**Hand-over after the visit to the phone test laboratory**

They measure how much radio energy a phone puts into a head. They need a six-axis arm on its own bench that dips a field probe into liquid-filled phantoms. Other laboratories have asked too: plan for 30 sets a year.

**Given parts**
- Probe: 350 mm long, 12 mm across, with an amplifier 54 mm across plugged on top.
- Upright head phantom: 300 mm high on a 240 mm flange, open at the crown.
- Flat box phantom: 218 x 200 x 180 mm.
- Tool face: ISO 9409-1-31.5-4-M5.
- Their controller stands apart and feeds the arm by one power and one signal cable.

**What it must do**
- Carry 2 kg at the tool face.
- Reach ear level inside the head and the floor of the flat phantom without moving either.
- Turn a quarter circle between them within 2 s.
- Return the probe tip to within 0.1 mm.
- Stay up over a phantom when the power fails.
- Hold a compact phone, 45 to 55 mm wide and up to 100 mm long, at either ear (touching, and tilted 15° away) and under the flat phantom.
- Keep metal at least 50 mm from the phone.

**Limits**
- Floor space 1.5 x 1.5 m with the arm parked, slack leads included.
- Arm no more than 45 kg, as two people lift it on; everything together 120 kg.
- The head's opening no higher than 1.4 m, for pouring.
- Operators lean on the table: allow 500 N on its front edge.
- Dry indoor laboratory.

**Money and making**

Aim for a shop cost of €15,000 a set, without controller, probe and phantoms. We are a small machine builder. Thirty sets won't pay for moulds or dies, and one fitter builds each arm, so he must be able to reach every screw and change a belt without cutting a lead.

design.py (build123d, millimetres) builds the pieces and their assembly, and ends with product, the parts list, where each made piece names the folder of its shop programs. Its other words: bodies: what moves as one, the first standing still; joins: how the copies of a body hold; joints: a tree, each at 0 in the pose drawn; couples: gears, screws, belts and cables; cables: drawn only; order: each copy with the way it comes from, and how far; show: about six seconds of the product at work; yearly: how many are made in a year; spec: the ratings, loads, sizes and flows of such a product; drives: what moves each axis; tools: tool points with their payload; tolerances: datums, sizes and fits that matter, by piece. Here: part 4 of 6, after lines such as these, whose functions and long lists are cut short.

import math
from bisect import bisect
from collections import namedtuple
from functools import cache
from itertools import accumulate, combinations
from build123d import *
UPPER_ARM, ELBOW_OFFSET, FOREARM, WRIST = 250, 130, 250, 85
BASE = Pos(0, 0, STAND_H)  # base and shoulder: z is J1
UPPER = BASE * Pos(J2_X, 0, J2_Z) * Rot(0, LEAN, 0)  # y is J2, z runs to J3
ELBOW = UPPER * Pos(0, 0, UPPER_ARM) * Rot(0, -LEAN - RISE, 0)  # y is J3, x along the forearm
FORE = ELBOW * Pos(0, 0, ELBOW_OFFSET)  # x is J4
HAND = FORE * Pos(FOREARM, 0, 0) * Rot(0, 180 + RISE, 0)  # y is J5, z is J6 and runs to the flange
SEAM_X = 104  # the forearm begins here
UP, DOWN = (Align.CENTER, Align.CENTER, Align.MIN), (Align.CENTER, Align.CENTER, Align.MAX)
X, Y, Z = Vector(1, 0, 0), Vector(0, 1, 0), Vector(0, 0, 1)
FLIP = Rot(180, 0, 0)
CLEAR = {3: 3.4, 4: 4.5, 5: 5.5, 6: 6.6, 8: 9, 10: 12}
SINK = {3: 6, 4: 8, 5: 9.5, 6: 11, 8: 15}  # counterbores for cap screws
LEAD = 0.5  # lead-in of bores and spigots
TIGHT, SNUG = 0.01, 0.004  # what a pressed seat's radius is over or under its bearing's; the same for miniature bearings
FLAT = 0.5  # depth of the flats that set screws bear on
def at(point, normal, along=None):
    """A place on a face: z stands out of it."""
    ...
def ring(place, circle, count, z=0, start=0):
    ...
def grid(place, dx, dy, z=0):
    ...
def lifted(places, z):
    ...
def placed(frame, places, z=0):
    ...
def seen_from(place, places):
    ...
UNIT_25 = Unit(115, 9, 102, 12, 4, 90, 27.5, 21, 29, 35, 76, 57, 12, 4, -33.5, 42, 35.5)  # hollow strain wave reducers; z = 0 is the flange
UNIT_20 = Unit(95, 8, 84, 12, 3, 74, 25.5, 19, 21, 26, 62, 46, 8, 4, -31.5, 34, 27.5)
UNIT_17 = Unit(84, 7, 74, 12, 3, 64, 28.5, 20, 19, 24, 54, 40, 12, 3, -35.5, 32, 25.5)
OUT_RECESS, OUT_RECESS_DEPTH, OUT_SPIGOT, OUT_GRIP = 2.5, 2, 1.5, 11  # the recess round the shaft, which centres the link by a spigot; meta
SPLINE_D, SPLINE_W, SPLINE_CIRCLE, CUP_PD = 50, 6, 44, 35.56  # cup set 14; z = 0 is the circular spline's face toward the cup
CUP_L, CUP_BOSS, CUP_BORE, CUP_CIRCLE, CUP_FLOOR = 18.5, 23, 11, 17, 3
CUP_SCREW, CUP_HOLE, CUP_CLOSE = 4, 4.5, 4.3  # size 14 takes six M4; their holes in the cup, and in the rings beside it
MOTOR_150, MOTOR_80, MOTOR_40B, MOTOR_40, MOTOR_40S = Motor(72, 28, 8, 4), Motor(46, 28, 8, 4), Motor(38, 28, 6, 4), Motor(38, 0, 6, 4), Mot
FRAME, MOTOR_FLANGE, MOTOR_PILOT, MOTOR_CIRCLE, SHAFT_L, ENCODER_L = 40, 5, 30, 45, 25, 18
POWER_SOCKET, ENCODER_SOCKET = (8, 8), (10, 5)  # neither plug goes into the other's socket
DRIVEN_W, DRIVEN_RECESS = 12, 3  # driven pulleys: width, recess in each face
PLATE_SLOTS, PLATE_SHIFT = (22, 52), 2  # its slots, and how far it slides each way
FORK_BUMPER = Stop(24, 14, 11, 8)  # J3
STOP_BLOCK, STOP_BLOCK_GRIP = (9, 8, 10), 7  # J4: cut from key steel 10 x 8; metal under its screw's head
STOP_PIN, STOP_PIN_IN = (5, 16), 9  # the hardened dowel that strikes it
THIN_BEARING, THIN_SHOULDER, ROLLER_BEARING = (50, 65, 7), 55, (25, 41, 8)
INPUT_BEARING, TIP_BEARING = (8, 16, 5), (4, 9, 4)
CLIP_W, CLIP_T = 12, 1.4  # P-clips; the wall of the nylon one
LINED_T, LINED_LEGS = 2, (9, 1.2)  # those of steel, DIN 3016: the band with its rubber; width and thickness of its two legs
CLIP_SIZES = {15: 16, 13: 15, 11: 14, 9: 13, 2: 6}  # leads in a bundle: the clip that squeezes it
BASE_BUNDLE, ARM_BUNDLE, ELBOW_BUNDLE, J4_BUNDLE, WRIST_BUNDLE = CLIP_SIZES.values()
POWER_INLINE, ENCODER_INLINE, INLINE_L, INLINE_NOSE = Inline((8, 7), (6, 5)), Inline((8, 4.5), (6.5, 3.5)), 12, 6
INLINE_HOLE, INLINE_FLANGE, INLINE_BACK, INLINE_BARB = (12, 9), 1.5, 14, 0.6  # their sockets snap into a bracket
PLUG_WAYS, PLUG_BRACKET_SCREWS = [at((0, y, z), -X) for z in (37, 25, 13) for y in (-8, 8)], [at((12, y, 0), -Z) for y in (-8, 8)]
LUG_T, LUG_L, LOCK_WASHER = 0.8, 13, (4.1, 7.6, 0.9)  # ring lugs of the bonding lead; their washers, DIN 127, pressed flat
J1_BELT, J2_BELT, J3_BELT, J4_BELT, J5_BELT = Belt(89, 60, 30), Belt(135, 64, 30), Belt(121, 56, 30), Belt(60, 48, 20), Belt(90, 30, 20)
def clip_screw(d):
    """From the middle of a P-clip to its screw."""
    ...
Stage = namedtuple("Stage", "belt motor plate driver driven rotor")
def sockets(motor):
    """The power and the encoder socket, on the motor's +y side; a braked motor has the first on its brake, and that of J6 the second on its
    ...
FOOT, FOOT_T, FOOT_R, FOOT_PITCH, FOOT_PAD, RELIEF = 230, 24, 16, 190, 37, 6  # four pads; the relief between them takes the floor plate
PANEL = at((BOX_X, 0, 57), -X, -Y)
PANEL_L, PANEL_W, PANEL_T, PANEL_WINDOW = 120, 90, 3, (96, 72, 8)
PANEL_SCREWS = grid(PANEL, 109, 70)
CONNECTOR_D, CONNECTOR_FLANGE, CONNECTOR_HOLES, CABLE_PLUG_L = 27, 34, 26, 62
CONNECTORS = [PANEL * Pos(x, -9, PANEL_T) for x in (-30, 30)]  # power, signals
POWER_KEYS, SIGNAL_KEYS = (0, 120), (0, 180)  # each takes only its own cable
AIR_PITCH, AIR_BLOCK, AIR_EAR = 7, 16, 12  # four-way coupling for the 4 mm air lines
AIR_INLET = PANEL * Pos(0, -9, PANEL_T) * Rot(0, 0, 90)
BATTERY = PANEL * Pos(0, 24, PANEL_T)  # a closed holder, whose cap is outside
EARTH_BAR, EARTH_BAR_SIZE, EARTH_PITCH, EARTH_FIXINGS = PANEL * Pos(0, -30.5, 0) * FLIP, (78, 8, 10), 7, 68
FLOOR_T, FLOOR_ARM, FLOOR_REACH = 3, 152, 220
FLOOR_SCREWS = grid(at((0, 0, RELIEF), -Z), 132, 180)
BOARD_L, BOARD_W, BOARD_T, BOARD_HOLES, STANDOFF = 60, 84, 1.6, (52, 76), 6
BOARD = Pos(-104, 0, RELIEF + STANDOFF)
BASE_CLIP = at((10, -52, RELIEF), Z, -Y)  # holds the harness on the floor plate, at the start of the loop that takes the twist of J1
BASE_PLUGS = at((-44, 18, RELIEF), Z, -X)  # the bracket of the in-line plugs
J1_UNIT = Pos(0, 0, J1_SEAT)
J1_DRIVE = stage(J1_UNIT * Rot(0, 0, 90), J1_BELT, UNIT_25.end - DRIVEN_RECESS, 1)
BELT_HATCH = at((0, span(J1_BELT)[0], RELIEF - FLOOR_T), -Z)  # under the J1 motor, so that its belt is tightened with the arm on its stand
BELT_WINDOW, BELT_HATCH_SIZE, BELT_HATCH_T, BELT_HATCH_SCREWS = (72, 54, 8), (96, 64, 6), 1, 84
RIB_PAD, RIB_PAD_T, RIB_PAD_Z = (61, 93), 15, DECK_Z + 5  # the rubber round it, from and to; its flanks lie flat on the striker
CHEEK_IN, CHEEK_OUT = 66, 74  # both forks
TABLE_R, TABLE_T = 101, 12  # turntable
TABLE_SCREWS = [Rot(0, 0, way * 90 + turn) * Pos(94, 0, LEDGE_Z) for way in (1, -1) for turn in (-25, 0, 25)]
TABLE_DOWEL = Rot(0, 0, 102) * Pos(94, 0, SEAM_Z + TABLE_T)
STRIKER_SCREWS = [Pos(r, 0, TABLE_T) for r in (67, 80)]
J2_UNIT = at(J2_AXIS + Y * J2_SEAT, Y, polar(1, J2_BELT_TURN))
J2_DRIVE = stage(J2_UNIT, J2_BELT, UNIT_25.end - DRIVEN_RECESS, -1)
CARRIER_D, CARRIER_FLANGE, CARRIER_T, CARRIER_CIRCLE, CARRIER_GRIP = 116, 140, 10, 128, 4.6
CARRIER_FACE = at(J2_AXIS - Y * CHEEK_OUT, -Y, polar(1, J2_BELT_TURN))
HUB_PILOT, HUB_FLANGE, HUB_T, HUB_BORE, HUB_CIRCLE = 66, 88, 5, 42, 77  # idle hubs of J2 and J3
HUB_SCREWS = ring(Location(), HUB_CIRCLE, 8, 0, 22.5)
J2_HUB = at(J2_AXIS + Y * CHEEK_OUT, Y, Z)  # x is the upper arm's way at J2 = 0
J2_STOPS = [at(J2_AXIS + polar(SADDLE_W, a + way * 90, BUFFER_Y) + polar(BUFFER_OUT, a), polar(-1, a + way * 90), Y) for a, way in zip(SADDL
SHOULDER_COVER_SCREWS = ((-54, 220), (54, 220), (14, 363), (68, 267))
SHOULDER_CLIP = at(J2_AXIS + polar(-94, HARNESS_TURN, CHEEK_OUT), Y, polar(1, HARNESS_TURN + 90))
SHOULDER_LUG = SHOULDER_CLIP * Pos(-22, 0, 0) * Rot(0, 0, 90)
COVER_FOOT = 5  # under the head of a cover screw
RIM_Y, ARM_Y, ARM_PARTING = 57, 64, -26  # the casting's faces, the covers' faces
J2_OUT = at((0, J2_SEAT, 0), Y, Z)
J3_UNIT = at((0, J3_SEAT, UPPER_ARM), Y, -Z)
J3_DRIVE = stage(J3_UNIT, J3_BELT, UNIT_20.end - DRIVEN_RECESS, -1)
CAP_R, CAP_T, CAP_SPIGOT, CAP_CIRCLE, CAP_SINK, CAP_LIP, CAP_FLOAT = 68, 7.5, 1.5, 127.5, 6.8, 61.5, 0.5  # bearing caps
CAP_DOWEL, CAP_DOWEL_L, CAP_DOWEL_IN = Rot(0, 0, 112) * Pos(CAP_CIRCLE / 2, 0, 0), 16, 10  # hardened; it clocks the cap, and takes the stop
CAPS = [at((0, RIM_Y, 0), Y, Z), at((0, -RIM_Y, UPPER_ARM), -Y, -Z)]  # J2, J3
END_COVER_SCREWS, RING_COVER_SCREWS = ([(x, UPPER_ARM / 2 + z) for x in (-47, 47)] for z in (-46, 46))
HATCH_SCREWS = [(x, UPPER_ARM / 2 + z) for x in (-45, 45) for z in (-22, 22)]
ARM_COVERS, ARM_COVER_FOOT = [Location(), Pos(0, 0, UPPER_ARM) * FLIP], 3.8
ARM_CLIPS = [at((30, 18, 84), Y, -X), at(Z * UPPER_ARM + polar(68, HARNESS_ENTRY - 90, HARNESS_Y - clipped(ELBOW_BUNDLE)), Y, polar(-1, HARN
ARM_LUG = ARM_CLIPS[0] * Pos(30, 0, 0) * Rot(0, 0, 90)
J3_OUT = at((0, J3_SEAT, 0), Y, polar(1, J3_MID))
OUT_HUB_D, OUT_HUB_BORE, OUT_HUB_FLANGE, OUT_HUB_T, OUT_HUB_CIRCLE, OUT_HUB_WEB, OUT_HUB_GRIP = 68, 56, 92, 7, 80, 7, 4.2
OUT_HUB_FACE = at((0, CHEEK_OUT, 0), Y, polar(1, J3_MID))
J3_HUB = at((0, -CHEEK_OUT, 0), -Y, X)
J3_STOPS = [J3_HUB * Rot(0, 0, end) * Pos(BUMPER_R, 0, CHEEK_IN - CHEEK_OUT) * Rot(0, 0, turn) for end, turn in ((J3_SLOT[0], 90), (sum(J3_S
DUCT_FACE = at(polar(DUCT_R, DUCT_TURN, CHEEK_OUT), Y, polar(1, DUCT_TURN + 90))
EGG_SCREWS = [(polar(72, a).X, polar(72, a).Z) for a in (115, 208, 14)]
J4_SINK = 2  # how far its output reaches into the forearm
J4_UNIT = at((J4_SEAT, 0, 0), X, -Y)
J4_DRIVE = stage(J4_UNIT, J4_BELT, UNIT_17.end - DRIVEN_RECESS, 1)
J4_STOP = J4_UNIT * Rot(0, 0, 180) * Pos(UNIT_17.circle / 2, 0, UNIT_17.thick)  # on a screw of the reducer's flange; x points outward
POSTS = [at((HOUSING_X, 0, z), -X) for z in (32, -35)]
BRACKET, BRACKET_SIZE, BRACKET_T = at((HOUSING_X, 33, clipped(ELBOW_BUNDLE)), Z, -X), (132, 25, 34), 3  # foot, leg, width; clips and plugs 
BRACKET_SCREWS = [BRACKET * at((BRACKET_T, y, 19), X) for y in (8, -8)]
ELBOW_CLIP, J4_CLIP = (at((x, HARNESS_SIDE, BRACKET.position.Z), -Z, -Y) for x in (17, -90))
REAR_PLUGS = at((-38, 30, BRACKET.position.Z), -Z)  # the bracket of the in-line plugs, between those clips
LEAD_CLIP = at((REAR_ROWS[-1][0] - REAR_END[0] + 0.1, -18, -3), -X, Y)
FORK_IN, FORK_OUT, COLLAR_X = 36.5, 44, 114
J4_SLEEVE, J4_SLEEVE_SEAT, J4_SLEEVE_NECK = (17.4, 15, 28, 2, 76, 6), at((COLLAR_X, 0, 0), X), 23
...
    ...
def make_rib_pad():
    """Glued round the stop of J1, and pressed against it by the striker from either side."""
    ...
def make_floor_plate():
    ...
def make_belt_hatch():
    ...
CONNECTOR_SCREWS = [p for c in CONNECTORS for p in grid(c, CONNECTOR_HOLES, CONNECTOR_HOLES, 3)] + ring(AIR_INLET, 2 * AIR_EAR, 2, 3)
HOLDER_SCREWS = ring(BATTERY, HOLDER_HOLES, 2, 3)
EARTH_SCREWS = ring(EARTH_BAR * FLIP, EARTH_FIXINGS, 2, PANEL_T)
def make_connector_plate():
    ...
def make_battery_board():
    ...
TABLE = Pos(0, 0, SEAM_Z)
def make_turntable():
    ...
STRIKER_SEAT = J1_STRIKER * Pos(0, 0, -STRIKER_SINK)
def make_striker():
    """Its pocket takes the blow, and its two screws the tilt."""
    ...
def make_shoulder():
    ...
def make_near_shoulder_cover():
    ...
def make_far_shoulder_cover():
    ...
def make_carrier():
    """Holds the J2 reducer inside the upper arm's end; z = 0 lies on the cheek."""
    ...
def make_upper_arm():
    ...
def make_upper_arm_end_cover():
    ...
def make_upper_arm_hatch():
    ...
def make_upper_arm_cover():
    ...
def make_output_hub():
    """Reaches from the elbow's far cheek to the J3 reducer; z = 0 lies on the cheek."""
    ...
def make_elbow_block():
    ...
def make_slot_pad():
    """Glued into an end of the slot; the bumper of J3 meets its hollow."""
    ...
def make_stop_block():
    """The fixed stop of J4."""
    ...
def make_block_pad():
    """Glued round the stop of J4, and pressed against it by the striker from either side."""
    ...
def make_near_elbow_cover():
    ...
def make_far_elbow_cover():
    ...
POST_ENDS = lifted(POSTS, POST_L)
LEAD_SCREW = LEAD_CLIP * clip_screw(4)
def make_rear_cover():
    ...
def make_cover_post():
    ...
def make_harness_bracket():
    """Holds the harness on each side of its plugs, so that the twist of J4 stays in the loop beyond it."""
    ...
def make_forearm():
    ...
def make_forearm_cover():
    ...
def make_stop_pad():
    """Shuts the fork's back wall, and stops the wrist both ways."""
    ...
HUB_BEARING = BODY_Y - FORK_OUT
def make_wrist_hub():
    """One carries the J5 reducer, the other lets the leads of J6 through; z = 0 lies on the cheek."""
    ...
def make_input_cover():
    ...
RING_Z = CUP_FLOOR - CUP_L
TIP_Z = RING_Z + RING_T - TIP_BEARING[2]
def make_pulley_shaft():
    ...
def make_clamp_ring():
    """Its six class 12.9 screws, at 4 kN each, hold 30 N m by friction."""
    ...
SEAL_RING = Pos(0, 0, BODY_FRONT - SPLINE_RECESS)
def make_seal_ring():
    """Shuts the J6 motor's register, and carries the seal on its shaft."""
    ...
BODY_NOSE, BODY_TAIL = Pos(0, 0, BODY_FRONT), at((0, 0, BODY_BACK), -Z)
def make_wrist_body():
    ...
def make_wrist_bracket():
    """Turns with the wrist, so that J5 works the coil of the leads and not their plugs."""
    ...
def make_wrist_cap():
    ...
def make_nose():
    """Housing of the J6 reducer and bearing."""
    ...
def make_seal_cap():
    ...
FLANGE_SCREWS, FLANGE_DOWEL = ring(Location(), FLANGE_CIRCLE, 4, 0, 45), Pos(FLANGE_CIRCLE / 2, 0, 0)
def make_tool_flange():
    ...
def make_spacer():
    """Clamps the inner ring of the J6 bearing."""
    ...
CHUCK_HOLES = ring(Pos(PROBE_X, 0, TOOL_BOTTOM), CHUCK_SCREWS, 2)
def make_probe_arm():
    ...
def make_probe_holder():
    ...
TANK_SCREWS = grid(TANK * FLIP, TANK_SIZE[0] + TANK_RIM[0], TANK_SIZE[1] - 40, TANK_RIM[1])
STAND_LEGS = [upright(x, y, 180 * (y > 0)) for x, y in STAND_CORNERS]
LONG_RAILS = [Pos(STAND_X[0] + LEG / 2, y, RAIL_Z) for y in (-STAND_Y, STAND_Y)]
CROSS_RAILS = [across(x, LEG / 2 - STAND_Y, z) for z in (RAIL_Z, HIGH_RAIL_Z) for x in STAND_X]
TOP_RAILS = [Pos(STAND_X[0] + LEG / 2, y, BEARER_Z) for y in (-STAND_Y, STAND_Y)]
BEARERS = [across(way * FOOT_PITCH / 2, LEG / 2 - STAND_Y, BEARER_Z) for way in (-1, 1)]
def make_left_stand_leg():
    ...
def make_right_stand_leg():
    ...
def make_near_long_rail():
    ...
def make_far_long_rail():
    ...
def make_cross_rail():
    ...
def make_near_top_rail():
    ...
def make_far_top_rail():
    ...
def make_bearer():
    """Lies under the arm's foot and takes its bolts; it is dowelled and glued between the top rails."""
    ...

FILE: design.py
# ================================================================ phone holder and lower fixture
UPRIGHT_FEET = [UPRIGHT * at((way * UPRIGHT_SCREWS / 2, -PLASTIC_T, PLASTIC_T / 2), -Y) for way in (-1, 1)]
CRADLE_KNOBS = [Pos(0, z, 2 * PLASTIC_T) for z in HOLDER_KNOBS] + [Pos(*ARM_KNOB, PLASTIC_T)]
ARM_GUIDE = HOLDER * Pos(ARM_KNOB[0] + ARM_PIN, ARM_KNOB[1])
SWIVEL_ARM = SKULL * Pos(0, 0, EAR_POINT.Z - SWIVEL_ARM_T / 2)
SWIVEL_PLATE = EAR * at((SWIVEL_X, 0, 0), X, Y)
SECTOR = EAR * Pos(0, 0, -VICE_X[2] - PLASTIC_T)
SWIVEL_SCREW = SWIVEL_PLATE * Pos(0, 0, PLASTIC_T + SWIVEL_ARM_W)
SECTOR_FIXINGS = [SWIVEL_PLATE * Pos(y, -VICE_X[2] - PLASTIC_T / 2, PLASTIC_T) for y in SECTOR_SCREWS]
# A tick is the angle that it lies at, and the radii between which it runs.
SWIVEL_TICKS = [(turn - MOUTH_SLOPE, SWIVEL_R - 5, SWIVEL_R - 1) for turn in range(0, 181, 10)]  # read against the arm's top
VICE_CORNER = Vector(VICE_SEAT[0], VICE_SEAT[1] - VICE_L / 2)
SECTOR_TICKS = [(math.degrees(math.atan2(VICE_CORNER.Y, VICE_CORNER.X)) + turn, VICE_CORNER.length, VICE_CORNER.length + 6) for turn in range(TILT_RANGE[0], TILT_RANGE[1] + 1, 5)]  # read against the vice's corner
COLUMN_PROFILE = [(0, 0), (COLUMN_D / 2, 0, LEAD), (COLUMN_D / 2, COLUMN_H, LEAD), (0, COLUMN_H)]


@cache
def make_phantom_column():
    with BuildPart() as column:
        revolve(turned(COLUMN_PROFILE), Axis.Z)
        tapped([FLIP, Pos(0, 0, COLUMN_H)], 6, COLUMN_THREAD)
    return column.part


def make_phantom_deck():
    """z = 0 is its underside."""
    x0, x1, y0, y1 = SKULL_DECK
    with BuildPart() as deck:
        extrude(Pos((x0 + x1) / 2, (y0 + y1) / 2) * Face(rounded(x1 - x0, y1 - y0, 12)), amount=PLASTIC_T, dir=Z)
        with Locations(*lifted(DECK_SCREWS, PLASTIC_T)):
            CounterBoreHole(CLEAR[6] / 2, SINK[6] / 2, DECK_SINK, PLASTIC_T)
        holes(lifted(SKULL_SCREWS, PLASTIC_T), 6, PLASTIC_T)
        holes(lifted(SKULL_PINS, PLASTIC_T), PIN_SEAT, PLASTIC_T)
        with BuildSketch():
            with Locations(*[(foot.position.X, foot.position.Y - DECK_SLOT / 2) for foot in seen_from(SKULL, UPRIGHT_FEET)]):
                SlotCenterToCenter(DECK_SLOT, CLEAR[6], rotation=90)
        extrude(amount=PLASTIC_T, mode=Mode.SUBTRACT)
    return deck.part


def make_holder_upright():
    """Its slots set the phone's height."""
    with BuildPart() as plate:
        with BuildSketch() as outline:
            Rectangle(UPRIGHT_W, UPRIGHT_H, align=(Align.CENTER, Align.MIN))
            fillet(outline.vertices().group_by(Axis.Y)[-1], 20)
            with Locations(*[(0, z) for z in HOLDER_KNOBS]):
                SlotCenterToCenter(HOLDER_TRAVEL, CLEAR[6], rotation=90, mode=Mode.SUBTRACT)
        extrude(amount=PLASTIC_T)
        tapped(lifted(seen_from(UPRIGHT, UPRIGHT_FEET), -PLASTIC_T), 6, 16)
    return plate.part


def make_phone_cradle():
    """Its slot sets the phone's distance from the ear."""
    (low, high), (x, z) = HOLDER_KNOBS, ARM_KNOB
    with BuildPart() as cradle:
        with BuildSketch() as outline:
            Polygon((20, low - 26), (20, high + 26), (-20, high + 26), (-20, z + 18), (x - 26, z + 18), (x - 26, z - 18), (-20, z - 18), (-20, low - 26), align=None)
            fillet(outline.vertices(), 10)
            with Locations((x + ARM_PIN / 2, z)):
                SlotCenterToCenter(HOLDER_TRAVEL + ARM_PIN, CLEAR[6], mode=Mode.SUBTRACT)
        extrude(amount=PLASTIC_T)
        holes([Pos(0, height, PLASTIC_T) for height in HOLDER_KNOBS], 6, PLASTIC_T)
    return cradle.part


def make_swivel_arm():
    """Reaches from the cradle round the phone to the axis through the ears."""
    knob, guide, pivot = seen_from(SWIVEL_ARM, [HOLDER * Pos(*ARM_KNOB), ARM_GUIDE, SWIVEL_SCREW])
    left, front, right, back = knob.position.X - 12, knob.position.Y, pivot.position.X, pivot.position.Y + 12
    with BuildPart() as arm:
        with BuildSketch() as outline:
            Polygon((left, front), (right, front), (right, back), (right - SWIVEL_ARM_W, back), (right - SWIVEL_ARM_W, front + SWIVEL_ARM_W), (left, front + SWIVEL_ARM_W), align=None)
            fillet(outline.vertices(), 5.5)
        extrude(amount=SWIVEL_ARM_T)
        holes([knob], 6, SWIVEL_ARM_W)
        drilled([guide], PIN_SEAT, SHORT_PIN_L / 2)
        holes([pivot], 6.2, SWIVEL_ARM_W)
    return arm.part


def engrave(ticks):
    """V-shaped ticks in the top of a plate."""
    for turn, start, end in ticks:
        vee = Face(Wire.make_polygon([(start, -TICK, PLASTIC_T), (start, TICK, PLASTIC_T), (start, 0, PLASTIC_T - TICK)]))
        ends = [Pos(r, 0, PLASTIC_T) * Solid.revolve(turned([(0, 0), (TICK, 0), (0, -TICK)]), 360, Axis.Z) for r in (start, end)]
        add([Rot(0, 0, turn) * cut for cut in (Solid.extrude(vee, X * (end - start)), *ends)], mode=Mode.SUBTRACT)


def make_swivel_plate():
    """Turns about the axis through the ears, and lays the phone on the line from ear to mouth."""
    low, (near, far) = -VICE_X[2] - PLASTIC_T, SECTOR_SCREWS
    with BuildPart() as plate:
        with BuildSketch() as outline:
            Circle(SWIVEL_R)
            Polygon((far - 10, low), (near + 12, low), (12, -12), (-12, 10), (far - 10, low + 14), align=None)
            fillet(outline.vertices().filter_by(lambda v: v.Y < -1 or v.X < -1), 5.5)
        extrude(amount=PLASTIC_T)
        holes([Pos(0, 0, PLASTIC_T)], 6, PLASTIC_T)
        holes(seen_from(SWIVEL_PLATE, SECTOR_FIXINGS), CLEAR[6], PLASTIC_T)
        engrave(SWIVEL_TICKS)
    return plate.part


def make_tilt_sector():
    """Its arcs are struck about the ear: the vice swings in them until the phone meets the cheek, and 15 degrees back for the tilted test."""
    near = SECTOR_SCREWS[0] + 8
    with BuildPart() as plate:
        with BuildSketch() as outline:
            Polygon((SWIVEL_X, near), (40, near), (4, -48), (4, SECTOR_END), (SWIVEL_X, SECTOR_END), align=None)
            fillet(outline.vertices(), 4)
            for screw in seen_from(SECTOR, [VICES[0] * place for place in VICE_SCREWS]):
                x, y, _ = screw.position
                SlotArc(CenterArc((0, 0), math.hypot(x, y), math.degrees(math.atan2(y, x)) - CHEEK_TILT + TILT_RANGE[0], TILT_RANGE[1] - TILT_RANGE[0], mode=Mode.PRIVATE), CLEAR[6], mode=Mode.SUBTRACT)
        extrude(amount=PLASTIC_T)
        tapped(lifted(seen_from(SECTOR, SECTOR_FIXINGS), -PLASTIC_T), 6, 15)
        engrave(SECTOR_TICKS)
    return plate.part


@cache
def make_phone_vice():
    """Its lips are lower than a phone is thick, so that the phone meets the phantom first."""
    left, lip, right = VICE_X
    with BuildPart() as vice:
        add(block(left, right, -VICE_L / 2, VICE_L / 2, 0, VICE_BED))
        add(block(lip, right, -VICE_L / 2, VICE_L / 2, VICE_BED, VICE_BED + VICE_LIP))
        holes([VICE_JAW * Pos(*VICE_KNOB)], 6, 18)
        holes([at((right, 0, VICE_KNOB[0]), X)], 7, right - left - 18)
        holes([VICE_JAW * Pos(*spot) for spot in VICE_PINS], PIN_D + 0.1, right - left)
        tapped(VICE_SCREWS, 6, 15)
    return vice.part


@cache
def make_phone_jaw():
    """Slides on two pins, and is drawn against the phone by the vice's knob."""
    with BuildPart() as jaw:
        extrude(Pos((VICE_BED + VICE_LIP) / 2, 0) * Face(rounded(VICE_BED + VICE_LIP, VICE_L, 3)), amount=PLASTIC_T, dir=Z)
        holes([Pos(*VICE_KNOB, PLASTIC_T)], CLEAR[6], PLASTIC_T)
        holes([Pos(*spot, PLASTIC_T) for spot in VICE_PINS], PIN_D - 0.1, PLASTIC_T)
    return jaw.part


SLIDE = FIXTURE * Pos(0, 0, FIXTURE_FOOT[3])
FIXTURE_SCREWS = grid(SLIDE * FLIP, *JACK_SCREWS, -FIXTURE_SINK)
FIXTURE_CHEEKS = [JACK * at((x, 0, JACK_H), X, Y) for x in (-JACK_W / 2 - PLASTIC_T, JACK_W / 2)]
CHEEK_SPOTS = [(y, -JACK_T / 2) for y in (-50, 50)] + [((JACK_D - PLASTIC_T) / 2, z) for z in MAST_SCREWS]
CHEEK_SCREWS = [JACK * at((way * (JACK_W / 2 + PLASTIC_T), y, JACK_H + z), X * way) for way in (-1, 1) for y, z in CHEEK_SPOTS]
BOOM = MAST * at((VICE_X[2], BOOM_Z, PLASTIC_T), X, -Z)  # it reaches out along -x
BOOM_SCREWS = [MAST * at((VICE_X[2] + PLASTIC_T / 2, BOOM_Z + z, 0), -Z) for z in (8, BOOM_H - 8)]


def fixture_plate(size):
    wide, deep, corner, thick = size
    with BuildPart() as plate:
        extrude(Pos(0, FIXTURE_BACK - deep / 2) * Face(rounded(wide, deep, corner)), amount=thick, dir=Z)
        holes([Pos(0, FIXTURE_HOLE[1], thick)], FIXTURE_HOLE[0], thick)
    return plate.part


def make_fixture_foot():
    thick = FIXTURE_FOOT[3]
    with BuildPart() as foot:
        add(fixture_plate(FIXTURE_FOOT))
        holes([Pos(0, SLIDE_CLAMP, thick)], 6, thick)
        holes([Pos(*spot, thick) for spot in (*FIXTURE_PINS, (0, SLIDE_GUIDE))], PIN_D - 0.1, thick)
    return foot.part


def make_fixture_slide():
    """Carries the jack, and moves it fore and aft on the foot."""
    thick = FIXTURE_SLIDE[3]
    with BuildPart() as slide:
        add(fixture_plate(FIXTURE_SLIDE))
        holes(grid(Location(), *JACK_SCREWS, thick), CLEAR[6], thick)
        holes(grid(FLIP, *JACK_SCREWS), FIXTURE_BORE, FIXTURE_SINK)
        with BuildSketch():
            with Locations((0, SLIDE_CLAMP), (0, SLIDE_GUIDE)):
                SlotCenterToCenter(HOLDER_TRAVEL, CLEAR[6], rotation=90)
        extrude(amount=thick, mode=Mode.SUBTRACT)
    return slide.part


@cache
def make_fixture_cheek():
    with BuildPart() as cheek:
        with BuildSketch() as outline:
            Polygon((-JACK_D / 2, -JACK_T - 3), (JACK_D / 2 + 3, -JACK_T - 3), (JACK_D / 2 + 3, MAST_H), (JACK_D / 2 - 30, MAST_H), (-JACK_D / 2, 20), align=None)
            fillet(outline.vertices(), 5)
        extrude(amount=PLASTIC_T)
        holes([Pos(*spot, PLASTIC_T) for spot in CHEEK_SPOTS], CLEAR[4], PLASTIC_T)
    return cheek.part


def make_fixture_upright():
    with BuildPart() as plate:
        Box(JACK_W, MAST_H, PLASTIC_T, align=(Align.CENTER, Align.MIN, Align.MAX))
        holes([Pos(*spot) for spot in (*MAST_KNOBS, (0, DIAL_Z))], 6, PLASTIC_T)
        tapped([at((way * JACK_W / 2, z, -PLASTIC_T / 2), X * way) for way in (-1, 1) for z in MAST_SCREWS], 4, 10)
    return plate.part


def make_fixture_disc():
    with BuildPart() as dial:
        Cylinder(DIAL_D / 2, PLASTIC_T, align=UP)
        Hole(CLEAR[6] / 2)
    return dial.part


def make_device_holder():
    """Carries the boom; its slots move the phone sideways under the flat phantom."""
    (x0, z), stem, top = MAST_KNOBS[0], VICE_X[2] + PLASTIC_T / 2, BOOM_Z + BOOM_H
    with BuildPart() as bracket:
        with BuildSketch() as outline:
            Polygon((x0 - 18, z - 12), (stem + 12, z - 12), (stem + 12, top), (stem - 12, top), (stem - 12, z + 12), (x0 - 18, z + 12), align=None)
            fillet(outline.vertices(), 5.5)
            with Locations(*MAST_KNOBS):
                SlotCenterToCenter(HOLDER_TRAVEL, CLEAR[6], mode=Mode.SUBTRACT)
        extrude(amount=PLASTIC_T)
        holes(seen_from(MAST, BOOM_SCREWS), CLEAR[6], PLASTIC_T)
    return bracket.part


def make_holder_boom():
    with BuildPart() as boom:
        with BuildSketch() as outline:
            Rectangle(BOOM_REACH - PLASTIC_T + VICE_L / 2, BOOM_H, align=(Align.MAX, Align.MIN))
            fillet(outline.vertices().group_by(Axis.X)[0], 5)
        extrude(amount=PLASTIC_T)
        holes(lifted(seen_from(BOOM, [VICES[1] * place for place in VICE_SCREWS]), PLASTIC_T), CLEAR[6], PLASTIC_T)
        tapped(lifted(seen_from(BOOM, BOOM_SCREWS), -PLASTIC_T), 6, 15)
    return boom.part


# ================================================================ bought parts of the bench
@cache
def make_wood_screw(d, length):
    with BuildPart() as screw:
        revolve(turned([(0, -length), (0.04 * d, -length), (d / 2, 1.2 * d - length), (d / 2, -d / 2), (d, 0), (0, 0)]), Axis.Z)
        for turn in (0, 90):
            Box(d, d / 5, 0.9 * d, rotation=(0, 0, turn), mode=Mode.SUBTRACT)
    return screw.part


@cache
def make_peg():
    with BuildPart() as peg:
        revolve(turned([(0, -PEG_L / 2), (PEG_D / 2, -PEG_L / 2, 1.5), (PEG_D / 2, PEG_L / 2, 1.5), (0, PEG_L / 2)]), Axis.Z)
    return peg.part


@cache
def make_foot_insert():
    d, length, _ = FOOT_INSERT
    with BuildPart() as insert:
        revolve(turned([(5, -length), (d / 2, -length, LEAD), (d / 2, 0), (5, 0)]), Axis.Z)  # its wood thread is drawn plain
    return insert.part


@cache
def make_spreader():
    side, thick = SPREADER
    with BuildPart() as washer:
        Box(side, side, thick, align=UP)
        Hole(CLEAR[8] / 2)
    return washer.part


@cache
def make_spring_stack():
    """Disc springs in series, at their fitted height; they keep the bolt tight as the wood shrinks."""
    bore, outside, sheet, count, high = SPRING_STACK
    step = high / count
    inner = [(bore / 2, k * step + rise) for k in range(0, count, 2) for rise in (step - sheet, step + sheet)]
    inside = [corner for k in range(0, count, 2) for corner in ((outside / 2 - 0.5, k * step), *inner[k:k + 2])] + [(outside / 2 - 0.5, high)]
    outer = [corner for k in range(count, 0, -2) for corner in ((outside / 2, k * step - sheet), (bore / 2 + 0.5, (k - 1) * step), (outside / 2, (k - 2) * step + sheet))]
    with BuildPart() as stack:
        revolve(turned([*inside, (outside / 2, high), *outer, (outside / 2, 0)]), Axis.Z)
    return stack.part


@cache
def make_barrel_nut():
    d, length = BARREL
    with BuildPart() as nut:
        Cylinder(d / 2, length)
        holes([at((d / 2, 0, 0), X)], 8, d)
    return nut.part


@cache
def make_levelling_foot():
    with BuildPart() as foot:
        revolve(turned([(0, -FOOT_STUD), (5, -FOOT_STUD, 0.9), (5, FOOT_H - 7), (0.36 * FOOT_D, FOOT_H - 5), (FOOT_D / 2, FOOT_H - 5, 1.5), (FOOT_D / 2, FOOT_H, LEAD), (0, FOOT_H)]), Axis.Z)
        with BuildSketch():
            RegularPolygon(8.5, 6, major_radius=False)
        extrude(amount=FOOT_H - 5)
    return foot.part


def skull_section(z, wide, face, back, nose, eyes):
    """Two halves, each from the middle of the face to the back of the head."""
    half = []
    for a in (math.radians(180 * t * (0.45 + 0.55 * t * t)) for t in (k / 16 for k in range(17))):
        x, ahead = wide * math.sin(a), math.cos(a)
        relief = nose * math.exp(-(x / 14) ** 2) - eyes * math.exp(-((x - 32) / 16) ** 2)
        half.append((x, (face + back) / 2 - (back - face) / 2 * ahead - relief * (ahead > 0)))
    return Wire([Edge.make_spline([(way * x, y, z) for x, y in half], [X * way * half[1][0], X * -way * half[-2][0]], parameters=list(range(17)), scale=False) for way in (1, -1)])


def skull(wall=0):
    """The head's outside, or the room inside that wall."""
    rows = [(z, wide - wall, face + wall, back - wall, nose * (not wall), eyes) for z, wide, face, back, nose, eyes in SKULL_ROWS]
    laid = list(even(rows, 44, [b[0] - a[0] for a, b in zip(rows, rows[1:])]))
    laid[0][0], laid[-1][0] = laid[0][0] - wall / 8, laid[-1][0] + wall / 50
    return Solid.make_loft([skull_section(*row) for row in laid])


def make_head_phantom():
    """A shell in the shape of the standard head, open at the crown. Its even 2 mm wall is drawn thicker, and solid at nose and ears"""
    with BuildPart() as head:
        add(skull())
        for way in (1, -1):  # ears
            add(Pos(way * 72, 8, 166) * Rot(0, way * 90, 0) * Solid.make_loft([Wire([Pos(0, 0, out) * Edge.make_ellipse(31 - in_, 17 - in_)]) for out, in_ in ((-4, 0), (10, 1), (13, 5))], ruled=True))
        add(skull(SKULL_WALL + 0.5), mode=Mode.SUBTRACT)
        Cylinder(SKULL_FLANGE / 2, SKULL_T, align=UP)
        holes(lifted(SKULL_SCREWS, SKULL_T), CLEAR[6], SKULL_T)
        with BuildSketch():
            for turn in (0, 180):
                hole, slot = placed(Rot(0, 0, turn), SKULL_PINS)
                with Locations(hole):
                    Circle((PIN_D + SKULL_PIN_PLAY) / 2)
                with Locations(slot):
                    SlotCenterToCenter(2, PIN_D + SKULL_PIN_PLAY)
        extrude(amount=SKULL_T, mode=Mode.SUBTRACT)
    return head.part


def make_flat_phantom():
    (wide, deep, high), (rim, thick) = TANK_SIZE, TANK_RIM
    with BuildPart() as tank:
        extrude(Face(rounded(wide, deep, 6)), amount=high, dir=-Z)
        extrude(Face(rounded(wide + 2 * rim, deep, 6)), amount=thick, dir=-Z)
        extrude(Face(rounded(wide - 2 * thick, deep - 2 * thick, 3)), amount=high - SKULL_WALL, dir=-Z, mode=Mode.SUBTRACT)
        with Locations(*seen_from(TANK, TANK_SCREWS)):
            CounterSinkHole(SHORT_D / 2 + 0.25, SHORT_D + 0.1, counter_sink_angle=90)
    return tank.part


JACK_THREADS = grid(FLIP, *JACK_SCREWS), [p for p in lifted(seen_from(JACK, CHEEK_SCREWS), -PLASTIC_T) if p.position.Z < JACK_H]


def make_lab_jack():
    """Its own screw raises the phone to the phantom, and holds it there; it is drawn as one piece, lowered"""
    with BuildPart() as jack:
        with Locations((0, 0, 0), (0, 0, JACK_H - JACK_T)):
            Box(JACK_W, JACK_D, JACK_T, align=UP)
        for y in (16 - JACK_D / 2, JACK_D / 2 - 12):  # scissors
            with BuildSketch(side(y, 0, JACK_H / 2)):
                for way in (1, -1):
                    SlotOverall(172, 14, rotation=way * 31)
            extrude(amount=4)
        with Locations(at((0, 0, JACK_H / 2), Y)):
            Cylinder(5, JACK_D - 10)
        with Locations(at((0, 5 - JACK_D / 2, JACK_H / 2), -Y)):
            Cylinder(20, 22, align=UP)  # the knob of its screw
        holes(JACK_THREADS[0], 6, JACK_T)
        holes(JACK_THREADS[1], 4, 10)
    return jack.part


SPRING_CLAMP = SKULL * at((SKULL_DECK[1], -60, -PLASTIC_T / 2), -Y, X)


def make_spring_clamp():
    half = PLASTIC_T / 2
    with BuildPart() as clamp:
        with BuildSketch() as lever:
            Polygon((-20, half), (-2, half), (6, 16), (22, 16), (36, 0), (62, 0), (148, 40), (146, 50), (60, 18), (28, 31), (0, 29), (-20, 14), align=None)
            mirror(lever.sketch, Plane.XZ)
        extrude(amount=11, both=True)
        with Locations((48, 0)):  # the pivot's boss and its rivet
            Cylinder(12, 26)
            Cylinder(4, 29)
    return clamp.part


def make_cable_plug(keys):
    shell_r = CONNECTOR_D / 2 - 0.3 - 2 * TIGHT
    with BuildPart() as plug:
        Cylinder(CONNECTOR_D / 2 - 2.5, 18, align=UP)
        with Locations(*connector_keys(keys)):
            Box(2.4, 2.8, 12, align=UP, mode=Mode.SUBTRACT)
        holes([Pos(0, 0, 7)], CONNECTOR_D, 7)
        revolve(turned([(0, 18), (shell_r, 18), (shell_r, 7), (17, 7, 1), (17, 26, 1), (13, 26), (13, 48), (8, CABLE_PLUG_L), (0, CABLE_PLUG_L)]), Axis.Z)
    return plug.part


# ================================================================ where the drives stand
STAGES = [Stage(*(frame * place for place in drive)) for frame, drive in ((BASE, J1_DRIVE), (BASE, J2_DRIVE), (UPPER, J3_DRIVE), (FORE, J4_DRIVE), (FORE, J5_DRIVE))]
J1, J2, J3, J4, J5 = STAGES
BELTS = [J1_BELT, J2_BELT, J3_BELT, J4_BELT, J5_BELT]
MOTORS = [(J1.motor, MOTOR_80), (J2.motor, MOTOR_150), (J3.motor * Rot(0, 0, -90), MOTOR_80), (J4.motor, MOTOR_40B), (J5.motor, MOTOR_40B), (HAND * J6_MOTOR, MOTOR_40S)]
ROTORS = [drive.rotor for drive in STAGES] + [HAND * J6_MOTOR * Rot(0, 0, -90)]  # their flats lie under the set screws
HOLLOW = [(BASE * J1_UNIT * Rot(0, 0, 15), BASE * J1_UNIT, UNIT_25), (BASE * J2_UNIT, UPPER * J2_OUT, UNIT_25), (UPPER * J3_UNIT, ELBOW * J3_OUT, UNIT_20), (FORE * J4_UNIT, FORE * J4_UNIT, UNIT_17)]  # housing, output
PLATE_FACES = [J1.motor * FLIP, J2.plate, J3.plate, J4.motor * FLIP, J5.plate]  # where the screws of the motor plates bear
PLUGS = [place * socket for place, motor in MOTORS for socket in sockets(motor)]
IDLE_HUBS, BEARING_CAPS, SIDE_HUBS = [BASE * J2_HUB, ELBOW * J3_HUB], [UPPER * cap for cap in CAPS], [FORE * hub for hub in WRIST_HUBS]
THIN_BEARINGS = lifted(IDLE_HUBS, -HUB_REACH) + lifted(SIDE_HUBS, HUB_BEARING - THIN_BEARING[2])
J3_BUMPER = BEARING_CAPS[1] * CAP_STOP
SPLINES, CUPS, WAVES = [FORE * J5_UNIT, HAND * J6_UNIT], [HAND * J5_OUT, HAND * J6_UNIT], [J5.driven, HAND * J6_UNIT]
CLIPS = [(BASE * SHOULDER_CLIP, BASE_BUNDLE), (UPPER * ARM_CLIPS[0], ARM_BUNDLE), (UPPER * ARM_CLIPS[1], ELBOW_BUNDLE), (FORE * FOREARM_CLIP, WRIST_BUNDLE), (FORE * LEAD_CLIP, 4)]
SHEET_CLIPS = [(BASE * BASE_CLIP, BASE_BUNDLE), (FORE * ELBOW_CLIP, ELBOW_BUNDLE), (FORE * J4_CLIP, J4_BUNDLE), (HAND * WRIST_CLIP, WRIST_BUNDLE)]
PLUG_BRACKETS = [BASE * BASE_PLUGS, FORE * REAR_PLUGS]
BASE_WAYS, REAR_WAYS = placed(PLUG_BRACKETS[0], PLUG_WAYS[:5]), placed(PLUG_BRACKETS[1], PLUG_WAYS)  # power of J2 to J6; power and encoder of J4 to J6
POWER_WAYS, ENCODER_WAYS = BASE_WAYS + REAR_WAYS[::2], REAR_WAYS[1::2]
LUGS = [BASE * SHOULDER_LUG, UPPER * ARM_LUG, *(FORE * screw * Rot(0, 0, turn) for screw, turn in zip(BRACKET_SCREWS, (-35, -135))), FORE * FOREARM_LUG]
FLANGE, PROBE = HAND * Pos(0, 0, WRIST), HAND * Pos(PROBE_X, 0, 0)
CUP_GRIP = RING_Z + RING_T


def flange_screws(k, start=0):
    housing_place, _, unit = HOLLOW[k]
    return ring(housing_place, unit.circle, unit.count, unit.thick, start)


def output_screws(k, grip):
    _, output, unit = HOLLOW[k]
    return ring(output, unit.out_circle, unit.out_count, unit.face + grip)


if __name__ == "__main__":
    cap, button = make_cap_screw, make_button_screw
    assembly = Compound(children=[
        # castings and their covers
        BASE * make_base(),  # Base-1
        BASE * TABLE * make_turntable(),  # Turntable-1
        BASE * make_shoulder(),  # Shoulder-1
        BASE * make_near_shoulder_cover(),  # Near shoulder cover-1
        BASE * make_far_shoulder_cover(),  # Far shoulder cover-1
        UPPER * make_upper_arm(),  # Upper arm-1
        *[place * make_upper_arm_cover() for place in placed(UPPER, ARM_COVERS)],  # Upper arm cover
        *[place * make_upper_arm_end_cover() for place in placed(UPPER, ARM_COVERS)],  # Upper arm end cover
        *[place * make_upper_arm_hatch() for place in placed(UPPER, ARM_COVERS)],  # Upper arm hatch
        ELBOW * make_elbow_block(),  # Elbow block-1
        ELBOW * make_near_elbow_cover(),  # Near elbow cover-1
        ELBOW * make_far_elbow_cover(),  # Far elbow cover-1
        FORE * make_rear_cover(),  # Rear cover-1
        FORE * make_forearm(),  # Forearm-1
        *[place * make_forearm_cover() for place in (FORE, FORE * FLIP)],  # Forearm cover
        HAND * make_wrist_body(),  # Wrist body-1
        HAND * BODY_TAIL * make_wrist_cap(),  # Wrist cap-1
        *[place * cap(4, 12) for y in (-CHEEK_OUT, CHEEK_OUT) for place in placed(BASE, cover_screws(SHOULDER_COVER_SCREWS, y), COVER_FOOT)],  # Shoulder cover screw
        *[place * cap(3, 10) for y in (RIM_Y, -RIM_Y) for place in placed(UPPER, cover_screws(END_COVER_SCREWS + RING_COVER_SCREWS, y), ARM_COVER_FOOT)],  # Upper arm cover screw
        *[place * cap(3, 10) for y in (RIM_Y, -RIM_Y) for place in placed(UPPER, cover_screws(HATCH_SCREWS, y), ARM_COVER_FOOT)],  # Hatch screw
        *[place * cap(3, 12) for y in (-CHEEK_OUT, CHEEK_OUT) for place in placed(ELBOW, cover_screws(EGG_SCREWS, y), COVER_FOOT)],  # Elbow cover screw
        *[place * cap(3, 12) for y in (FORK_OUT, -FORK_OUT) for place in placed(FORE, cover_screws(FOREARM_COVER_SCREWS, y), COVER_FOOT)],  # Forearm cover screw
        *[place * cap(3, 12) for place in placed(HAND, WRIST_CAP_SCREWS, COVER_FOOT)],  # Wrist cap screw
        *[place * make_cover_post() for place in placed(FORE, POSTS)],  # Cover post
        *[place * make_set_screw(4, 20) for place in placed(FORE, POSTS, 11.5)],  # Post stud
        *[place * cap(4, 12) for place in placed(FORE, POST_ENDS, COVER_FOOT)],  # Rear cover screw
        # motors
        MOTORS[0][0] * make_motor_stator(MOTOR_80),  # J1 motor stator-1
        ROTORS[0] * make_motor_rotor(MOTOR_80),  # J1 motor rotor-1
        MOTORS[0][0] * make_motor_brake(MOTOR_80),  # J1 motor brake-1
        MOTORS[0][0] * make_motor_encoder(MOTOR_80),  # J1 motor encoder-1
        MOTORS[1][0] * make_motor_stator(MOTOR_150),  # J2 motor stator-1
        ROTORS[1] * make_motor_rotor(MOTOR_150),  # J2 motor rotor-1
        MOTORS[1][0] * make_motor_brake(MOTOR_150),  # J2 motor brake-1
        MOTORS[1][0] * make_motor_encoder(MOTOR_150),  # J2 motor encoder-1
        MOTORS[2][0] * make_motor_stator(MOTOR_80),  # J3 motor stator-1
        ROTORS[2] * make_motor_rotor(MOTOR_80),  # J3 motor rotor-1
        MOTORS[2][0] * make_motor_brake(MOTOR_80),  # J3 motor brake-1
        MOTORS[2][0] * make_motor_encoder(MOTOR_80),  # J3 motor encoder-1
        MOTORS[3][0] * make_motor_stator(MOTOR_40B),  # J4 motor stator-1
        ROTORS[3] * make_motor_rotor(MOTOR_40B),  # J4 motor rotor-1
        MOTORS[3][0] * make_motor_brake(MOTOR_40B),  # J4 motor brake-1
        MOTORS[3][0] * make_motor_encoder(MOTOR_40B),  # J4 motor encoder-1
        MOTORS[4][0] * make_motor_stator(MOTOR_40B),  # J5 motor stator-1
        ROTORS[4] * make_motor_rotor(MOTOR_40B),  # J5 motor rotor-1
        MOTORS[4][0] * make_motor_brake(MOTOR_40B),  # J5 motor brake-1
        MOTORS[4][0] * make_motor_encoder(MOTOR_40B),  # J5 motor encoder-1
        MOTORS[5][0] * make_motor_stator(MOTOR_40S),  # J6 motor stator-1

        ROTORS[5] * make_motor_rotor(MOTOR_40S),  # J6 motor rotor-1
        MOTORS[5][0] * make_motor_encoder(MOTOR_40S),  # J6 motor encoder-1
        *[place * make_plug(POWER_SOCKET) for place in PLUGS[::2]],  # Motor plug
        *[place * make_plug(ENCODER_SOCKET) for place in PLUGS[1::2]],  # Encoder plug
        *[place * cap(3, 10) for motor, _ in MOTORS for place in ring(motor * FLIP, MOTOR_CIRCLE, 4, MOTOR_FLANGE, 45)],  # Motor screw
        *[drive.motor * make_motor_plate() for drive in STAGES],  # Motor plate
        *[place * make_washer(4.3, 9, 0.8) for face in PLATE_FACES for place in grid(face, *PLATE_SLOTS)],  # Plate washer
        *[place * cap(4, 12) for face in PLATE_FACES for place in grid(face, *PLATE_SLOTS, 0.8)],  # Plate screw
        # belt stages
        *[drive.driver * make_motor_pulley(30) for drive in STAGES[:3]],  # Large motor pulley
        *[drive.driver * make_motor_pulley(20) for drive in STAGES[3:]],  # Small motor pulley
        *[place * make_set_screw(4, 5) for drive in STAGES[:3] for place in placed(drive.driver, pulley_set_screws(30))],  # Large pulley set screw
        *[place * make_set_screw(3, 3) for drive in STAGES[3:] for place in placed(drive.driver, pulley_set_screws(20))],  # Small pulley set screw
        J1.belt * make_belt(J1_BELT),  # J1 belt-1
        J2.belt * make_belt(J2_BELT),  # J2 belt-1
        J3.belt * make_belt(J3_BELT),  # J3 belt-1
        J4.belt * make_belt(J4_BELT),  # J4 belt-1
        J5.belt * make_belt(J5_BELT),  # J5 belt-1
        J1.driven * Pos(0, 0, UNIT_25.end) * make_driven_pulley(UNIT_25, J1_BELT.driven),  # J1 pulley-1
        J2.driven * Pos(0, 0, UNIT_25.end) * make_driven_pulley(UNIT_25, J2_BELT.driven),  # J2 pulley-1
        J3.driven * Pos(0, 0, UNIT_20.end) * make_driven_pulley(UNIT_20, J3_BELT.driven),  # J3 pulley-1
        J4.driven * Pos(0, 0, UNIT_17.end) * make_driven_pulley(UNIT_17, J4_BELT.driven),  # J4 pulley-1
        J5.driven * make_wrist_pulley(),  # J5 pulley-1
        *[place * make_set_screw(3, J5_SET_L) for place in placed(J5.driven, J5_SET_SCREWS)],  # J5 pulley set screw
        *[place * cap(3, 10) for drive, (_, _, unit) in zip(STAGES, HOLLOW) for place in ring(drive.driven * FLIP, unit.end_circle, 6, DRIVEN_W - 2 * DRIVEN_RECESS - unit.end)],  # Pulley screw
        # reducers of J1 to J4
        HOLLOW[0][0] * make_reducer_housing(UNIT_25),  # J1 reducer housing-1
        HOLLOW[0][1] * make_reducer_output(UNIT_25),  # J1 reducer output-1
        J1.driven * make_reducer_input(UNIT_25),  # J1 reducer input-1
        HOLLOW[1][0] * make_reducer_housing(UNIT_25),  # J2 reducer housing-1
        HOLLOW[1][1] * make_reducer_output(UNIT_25),  # J2 reducer output-1
        J2.driven * make_reducer_input(UNIT_25),  # J2 reducer input-1
        HOLLOW[2][0] * make_reducer_housing(UNIT_20),  # J3 reducer housing-1
        HOLLOW[2][1] * make_reducer_output(UNIT_20),  # J3 reducer output-1
        J3.driven * make_reducer_input(UNIT_20),  # J3 reducer input-1
        HOLLOW[3][0] * make_reducer_housing(UNIT_17),  # J4 reducer housing-1
        HOLLOW[3][1] * make_reducer_output(UNIT_17),  # J4 reducer output-1
        J4.driven * make_reducer_input(UNIT_17),  # J4 reducer input-1
        *[place * cap(4, 16) for place in flange_screws(0)],  # J1 flange screw
        *[place * cap(4, 16) for place in flange_screws(1)],  # J2 flange screw
        *[place * cap(3, 16) for place in flange_screws(2)],  # J3 flange screw
        *[place * cap(3, 16) for place in flange_screws(3, 180)[1:]],  # J4 flange screw
        *[place * cap(4, 16) for place in output_screws(0, OUT_GRIP)],  # J1 output screw
        *[place * cap(4, 16) for place in output_screws(1, OUT_GRIP)],  # J2 output screw
        *[place * cap(4, 12) for place in output_screws(2, OUT_HUB_WEB)],  # J3 output screw
        *[place * cap(3, 12) for place in output_screws(3, COLLAR_X - SEAM_X - J4_SINK)],  # J4 output screw
        BASE * TABLE * Pos(0, 0, TABLE_T) * make_sleeve(j1_sleeve_profile()),  # J1 cable sleeve-1
        FORE * J4_SLEEVE_SEAT * make_sleeve(j4_sleeve_profile()),  # J4 cable sleeve-1
        FORE * J4_SLEEVE_SEAT * Pos(0, 0, J4_SLEEVE[3]) * make_harness_bush(),  # Harness bush-1
        # hubs, bearings and stops
        *[place * cap(6, 20) for place in placed(BASE, TABLE_SCREWS)],  # Shoulder screw
        BASE * TABLE_DOWEL * Pos(0, 0, -7) * make_dowel(5, 12),  # Shoulder dowel-1
        BASE * CARRIER_FACE * make_carrier(),  # Reducer carrier-1
        *[place * cap(5, 12) for place in ring(BASE * CARRIER_FACE, CARRIER_CIRCLE, 8, CARRIER_GRIP, 22.5)],  # Carrier screw
        ELBOW * OUT_HUB_FACE * make_output_hub(),  # Output hub-1
        *[place * cap(4, 12) for place in ring(ELBOW * OUT_HUB_FACE, OUT_HUB_CIRCLE, 6, OUT_HUB_GRIP, 30)],  # Output hub screw
        *[place * make_bearing_cap() for place in BEARING_CAPS],  # Bearing cap
        *[face * CAP_DOWEL * Pos(0, 0, -CAP_DOWEL_IN) * make_dowel(5, CAP_DOWEL_L) for face in BEARING_CAPS],  # Bearing cap dowel
        *[place * make_sunk_screw(3, 12) for face in BEARING_CAPS for place in placed(face, CAP_SCREWS, CAP_T - 0.04)],  # Bearing cap screw
        *[place * make_idle_hub() for place in IDLE_HUBS],  # Idle hub
        *[place * cap(4, 12) for hub in IDLE_HUBS for place in placed(hub, HUB_SCREWS, HUB_T)],  # Idle hub screw
        *[place * make_wrist_hub() for place in SIDE_HUBS],  # Wrist hub
        *[place * cap(3, 12) for hub in SIDE_HUBS for place in ring(hub, WRIST_CIRCLE, 6, WRIST_T, 30)],  # Wrist hub screw
        *[place * make_race(THIN_BEARING, False) for place in THIN_BEARINGS],  # Thin bearing inner ring
        *[place * make_race(THIN_BEARING, True) for place in THIN_BEARINGS],  # Thin bearing outer ring
        *[place * make_balls(THIN_BEARING) for place in THIN_BEARINGS],  # Thin bearing balls
        THIN_BEARINGS[3] * Pos(0, 0, -SHIM[2]) * make_washer(*SHIM),  # Bearing shim-1
        BASE * Pos(0, 0, RIB_PAD_Z) * make_rib_pad(),  # J1 stop pad-1
        BASE * TABLE * STRIKER_SEAT * make_striker(),  # J1 striker-1
        *[place * cap(6, 25) for place in placed(BASE * TABLE, STRIKER_SCREWS)],  # Striker screw
        *[place * make_buffer() for place in placed(BASE, J2_STOPS)],  # J2 stop buffer
        J3_BUMPER * make_bumper(FORK_BUMPER),  # Fork bumper-1
        J3_BUMPER * Pos(0, 0, FORK_BUMPER.foot) * cap(FORK_BUMPER.screw, 20),  # Fork bumper screw-1
        *[place * make_slot_pad() for place in placed(ELBOW, J3_STOPS)],  # J3 stop pad
        FORE * J4_STOP * make_stop_block(),  # J4 stop block-1
        FORE * J4_STOP * make_block_pad(),  # J4 stop pad-1
        FORE * J4_STOP * Pos(0, 0, STOP_BLOCK_GRIP) * cap(3, 20),  # Long buffer screw-1
        FORE * J4_STRIKER * Pos(0, 0, -STOP_PIN_IN) * make_dowel(*STOP_PIN),  # J4 striker-1
        FORE * PAD * make_stop_pad(),  # Stop pad-1
        *[place * cap(3, 10) for place in placed(FORE, PAD_SCREWS, PAD_T)],  # Stop pad screw
        # reducers of J5 and J6
        *[place * make_circular_spline() for place in SPLINES],  # Circular spline
        *[place * make_flexspline() for place in CUPS],  # Flexspline
        *[place * make_wave_generator() for place in WAVES],  # Wave generator
        *[place * make_set_screw(3, 4) for wave in WAVES for place in placed(wave, WAVE_SET_SCREWS)],  # Wave generator set screw
        *[place * make_clamp_ring() for place in lifted(CUPS, RING_Z)],  # Clamp ring
        *[place * cap(CUP_SCREW, 12) for place in ring(CUPS[0], CUP_CIRCLE, 6, CUP_GRIP)],  # J5 cup screw
        *[place * cap(CUP_SCREW, 16) for place in ring(CUPS[1], CUP_CIRCLE, 6, CUP_GRIP)],  # J6 cup screw
        J5.driven * make_pulley_shaft(),  # Pulley shaft-1
        SPLINES[0] * Pos(0, 0, SPLINE_W) * make_input_cover(),  # Input cover-1
        *[place * cap(3, 16) for place in ring(SPLINES[0], SPLINE_CIRCLE, 6, SPLINE_W + J5_COVER_GRIP)],  # J5 spline screw
        *[place * cap(3, 12) for place in ring(SPLINES[1], SPLINE_CIRCLE, 6, SPLINE_W)],  # J6 spline screw
        SPLINES[0] * Pos(0, 0, SPLINE_W + J5_RELIEF) * make_race(INPUT_BEARING, False, False),  # Input bearing inner ring-1
        SPLINES[0] * Pos(0, 0, SPLINE_W + J5_RELIEF) * make_race(INPUT_BEARING, True, False),  # Input bearing outer ring-1
        SPLINES[0] * Pos(0, 0, TIP_Z) * make_race(TIP_BEARING, False, False),  # Tip bearing inner ring-1
        SPLINES[0] * Pos(0, 0, TIP_Z) * make_race(TIP_BEARING, True, False),  # Tip bearing outer ring-1
        HAND * make_nose(),  # Wrist nose-1
        HAND * make_seal_cap(),  # Seal cap-1
        *[place * cap(3, 45) for place in placed(HAND, NOSE_SCREWS, NOSE_GRIP)],  # Nose screw
        HAND * Pos(0, 0, J6_BEARING_Z) * make_crossed_roller_ring(False),  # Crossed roller inner ring-1
        HAND * Pos(0, 0, J6_BEARING_Z) * make_crossed_roller_ring(True),  # Crossed roller outer ring-1
        HAND * Pos(0, 0, NOSE_FRONT - SEAL[2]) * make_lip_seal(SEAL),  # Lip seal-1
        HAND * SEAL_RING * make_seal_ring(),  # Seal ring-1
        HAND * SEAL_RING * FLIP * make_lip_seal(MOTOR_SEAL),  # Motor seal-1
        HAND * Pos(0, 0, J6_BEARING_Z - SPACER_T) * make_spacer(),  # Bearing spacer-1
        FLANGE * make_tool_flange(),  # Tool flange-1
        # connectors, battery and clips
        BASE * Pos(0, 0, RELIEF - FLOOR_T) * make_floor_plate(),  # Floor plate-1
        *[place * button(4, 10) for place in placed(BASE, FLOOR_SCREWS, FLOOR_T)],  # Floor screw
        BASE * BELT_HATCH * make_belt_hatch(),  # Belt hatch-1
        *[place * button(3, 6) for place in ring(BASE * BELT_HATCH, BELT_HATCH_SCREWS, 2, BELT_HATCH_T)],  # Belt hatch screw
        BASE * BOARD * make_battery_board(),  # Battery board-1
        *[place * make_standoff() for place in grid(BASE * BOARD, *BOARD_HOLES, -STANDOFF)],  # Standoff
        *[place * cap(3, 6) for place in grid(BASE * BOARD, *BOARD_HOLES, BOARD_T)],  # Board screw
        BASE * PANEL * make_connector_plate(),  # Connector plate-1
        *[place * button(4, 10) for place in placed(BASE, PANEL_SCREWS, PANEL_T)],  # Connector plate screw
        BASE * CONNECTORS[0] * make_connector(POWER_KEYS),  # Power connector-1
        BASE * CONNECTORS[1] * make_connector(SIGNAL_KEYS),  # Signal connector-1
        BASE * AIR_INLET * make_air_inlet(),  # Air inlet-1
        *[place * cap(3, 6) for place in placed(BASE, CONNECTOR_SCREWS)],  # Connector screw
        BASE * BATTERY * make_cell_holder(),  # Cell holder-1
        BASE * BATTERY * CELL * make_cell(),  # Backup cell-1
        BASE * BATTERY * make_cell_cap(),  # Cell cap-1
        *[place * cap(3, 6) for place in placed(BASE, HOLDER_SCREWS)],  # Cell holder screw
        BASE * EARTH_BAR * make_earth_bar(),  # Earth bar-1
        *[place * button(4, 10) for place in placed(BASE, EARTH_SCREWS)],  # Earth screw
        *[place * make_lug() for place in LUGS],  # Bonding lug
        *[place * make_washer(*LOCK_WASHER) for place in lifted(LUGS, LUG_T)],  # Lug lock washer
        *[place * button(4, 8) for place in lifted(LUGS[:2] + LUGS[4:], LUG_T + LOCK_WASHER[2])],  # Bonding screw
        FORE * BRACKET * make_harness_bracket(),  # Harness bracket-1
        *[place * button(4, 12) for place in placed(FORE, BRACKET_SCREWS, LUG_T + LOCK_WASHER[2])],  # Harness bracket screw
        *[place * make_plug_bracket() for place in PLUG_BRACKETS],  # Plug bracket
        *[place * button(3, 6) for bracket, thick in zip(PLUG_BRACKETS, (FLOOR_T, BRACKET_T)) for place in placed(bracket, PLUG_BRACKET_SCREWS, thick)],  # Plug bracket screw
        *[place * make_inline_socket(POWER_INLINE) for place in POWER_WAYS],  # Power line socket
        *[place * make_inline_socket(ENCODER_INLINE) for place in ENCODER_WAYS],  # Encoder line socket
        *[place * make_inline_plug(POWER_INLINE) for place in lifted(POWER_WAYS, INLINE_FLANGE)],  # Power line plug
        *[place * make_inline_plug(ENCODER_INLINE) for place in lifted(ENCODER_WAYS, INLINE_FLANGE)],  # Encoder line plug
        HAND * WRIST_BRACKET * make_wrist_bracket(),  # Wrist lead bracket-1
        *[place * cap(3, 6) for place in placed(HAND, WRIST_BRACKET_SCREWS)],  # Wrist bracket screw
        ELBOW * DUCT_FACE * make_grommet(),  # Duct grommet-1
        FORE * AIR_OUTLET * make_air_outlet(),  # Air outlet-1
        FORE * AIR_OUTLET * Pos(AIR_EAR, 0, 3) * cap(3, 10),  # Air outlet screw-1
        BASE * BASE_CLIP * make_lined_clip(BASE_BUNDLE),  # Base harness clip-1
        BASE * SHOULDER_CLIP * make_lined_clip(BASE_BUNDLE),  # Shoulder harness clip-1
        UPPER * ARM_CLIPS[0] * make_lined_clip(ARM_BUNDLE),  # Upper arm harness clip-1
        *[place * make_lined_clip(ELBOW_BUNDLE) for place in (UPPER * ARM_CLIPS[1], FORE * ELBOW_CLIP)],  # Harness clip
        FORE * J4_CLIP * make_lined_clip(J4_BUNDLE),  # J4 harness clip-1
        *[place * make_lined_clip(WRIST_BUNDLE) for place in (FORE * FOREARM_CLIP, HAND * WRIST_CLIP)],  # Wrist lead clip
        FORE * LEAD_CLIP * make_clip(4),  # Probe lead clip-1
        *[place * clip_screw(d) * Pos(0, 0, LINED_LEGS[1] if d in CLIP_SIZES.values() else 2 * CLIP_T) * button(4, 8) for place, d in CLIPS],  # Clip screw
        *[place * clip_screw(d) * Pos(0, 0, LINED_LEGS[1]) * button(4, 6) for place, d in SHEET_CLIPS],  # Short clip screw
        FORE * LEAD_SCREW * make_heat_insert(),  # Clip insert-1
        # tool
        HAND * make_probe_arm(),  # Probe arm-1
        *[place * make_washer(5.3, 10, 1) for place in placed(HAND, FLANGE_SCREWS, TOOL_BOTTOM)],  # Probe arm washer
        *[place * cap(5, 16) for place in placed(HAND, FLANGE_SCREWS, TOOL_BOTTOM + 1)],  # Probe arm screw
        FLANGE * FLANGE_DOWEL * Pos(0, 0, -FLANGE_PIN_DEPTH) * make_dowel(FLANGE_PIN, 12),  # Tool dowel-1
        PROBE * make_probe_holder(),  # Probe holder-1
        *[place * cap(4, 20) for place in placed(HAND, CHUCK_HOLES, -CHUCK_SINK)],  # Probe holder screw
        HAND * CHUCK_KNOB * Pos(0, 0, 20 - FLAT - (CHUCK_D - PROBE_D) / 2) * make_knob(20, 5, 20),  # Probe knob-1
        PROBE * Pos(0, 0, PROBE_Z) * make_probe(),  # Probe-1
        PROBE * Pos(0, 0, AMPLIFIER_Z) * make_amplifier(),  # Probe amplifier-1
        BASE * CONNECTORS[0] * make_cable_plug(POWER_KEYS),  # Power cable plug-1
        BASE * CONNECTORS[1] * make_cable_plug(SIGNAL_KEYS),  # Signal cable plug-1
        # stand
        *[place * make_left_stand_leg() for place in (STAND_LEGS[0], STAND_LEGS[3])],  # Left stand leg
        *[place * make_right_stand_leg() for place in (STAND_LEGS[1], STAND_LEGS[2])],  # Right stand leg
        LONG_RAILS[0] * make_near_long_rail(),  # Near long rail-1
        LONG_RAILS[1] * make_far_long_rail(),  # Far long rail-1
        *[place * make_cross_rail() for place in CROSS_RAILS],  # Cross rail
        TOP_RAILS[0] * make_near_top_rail(),  # Near top rail-1
        TOP_RAILS[1] * make_far_top_rail(),  # Far top rail-1
        *[place * make_bearer() for place in BEARERS],  # Bearer
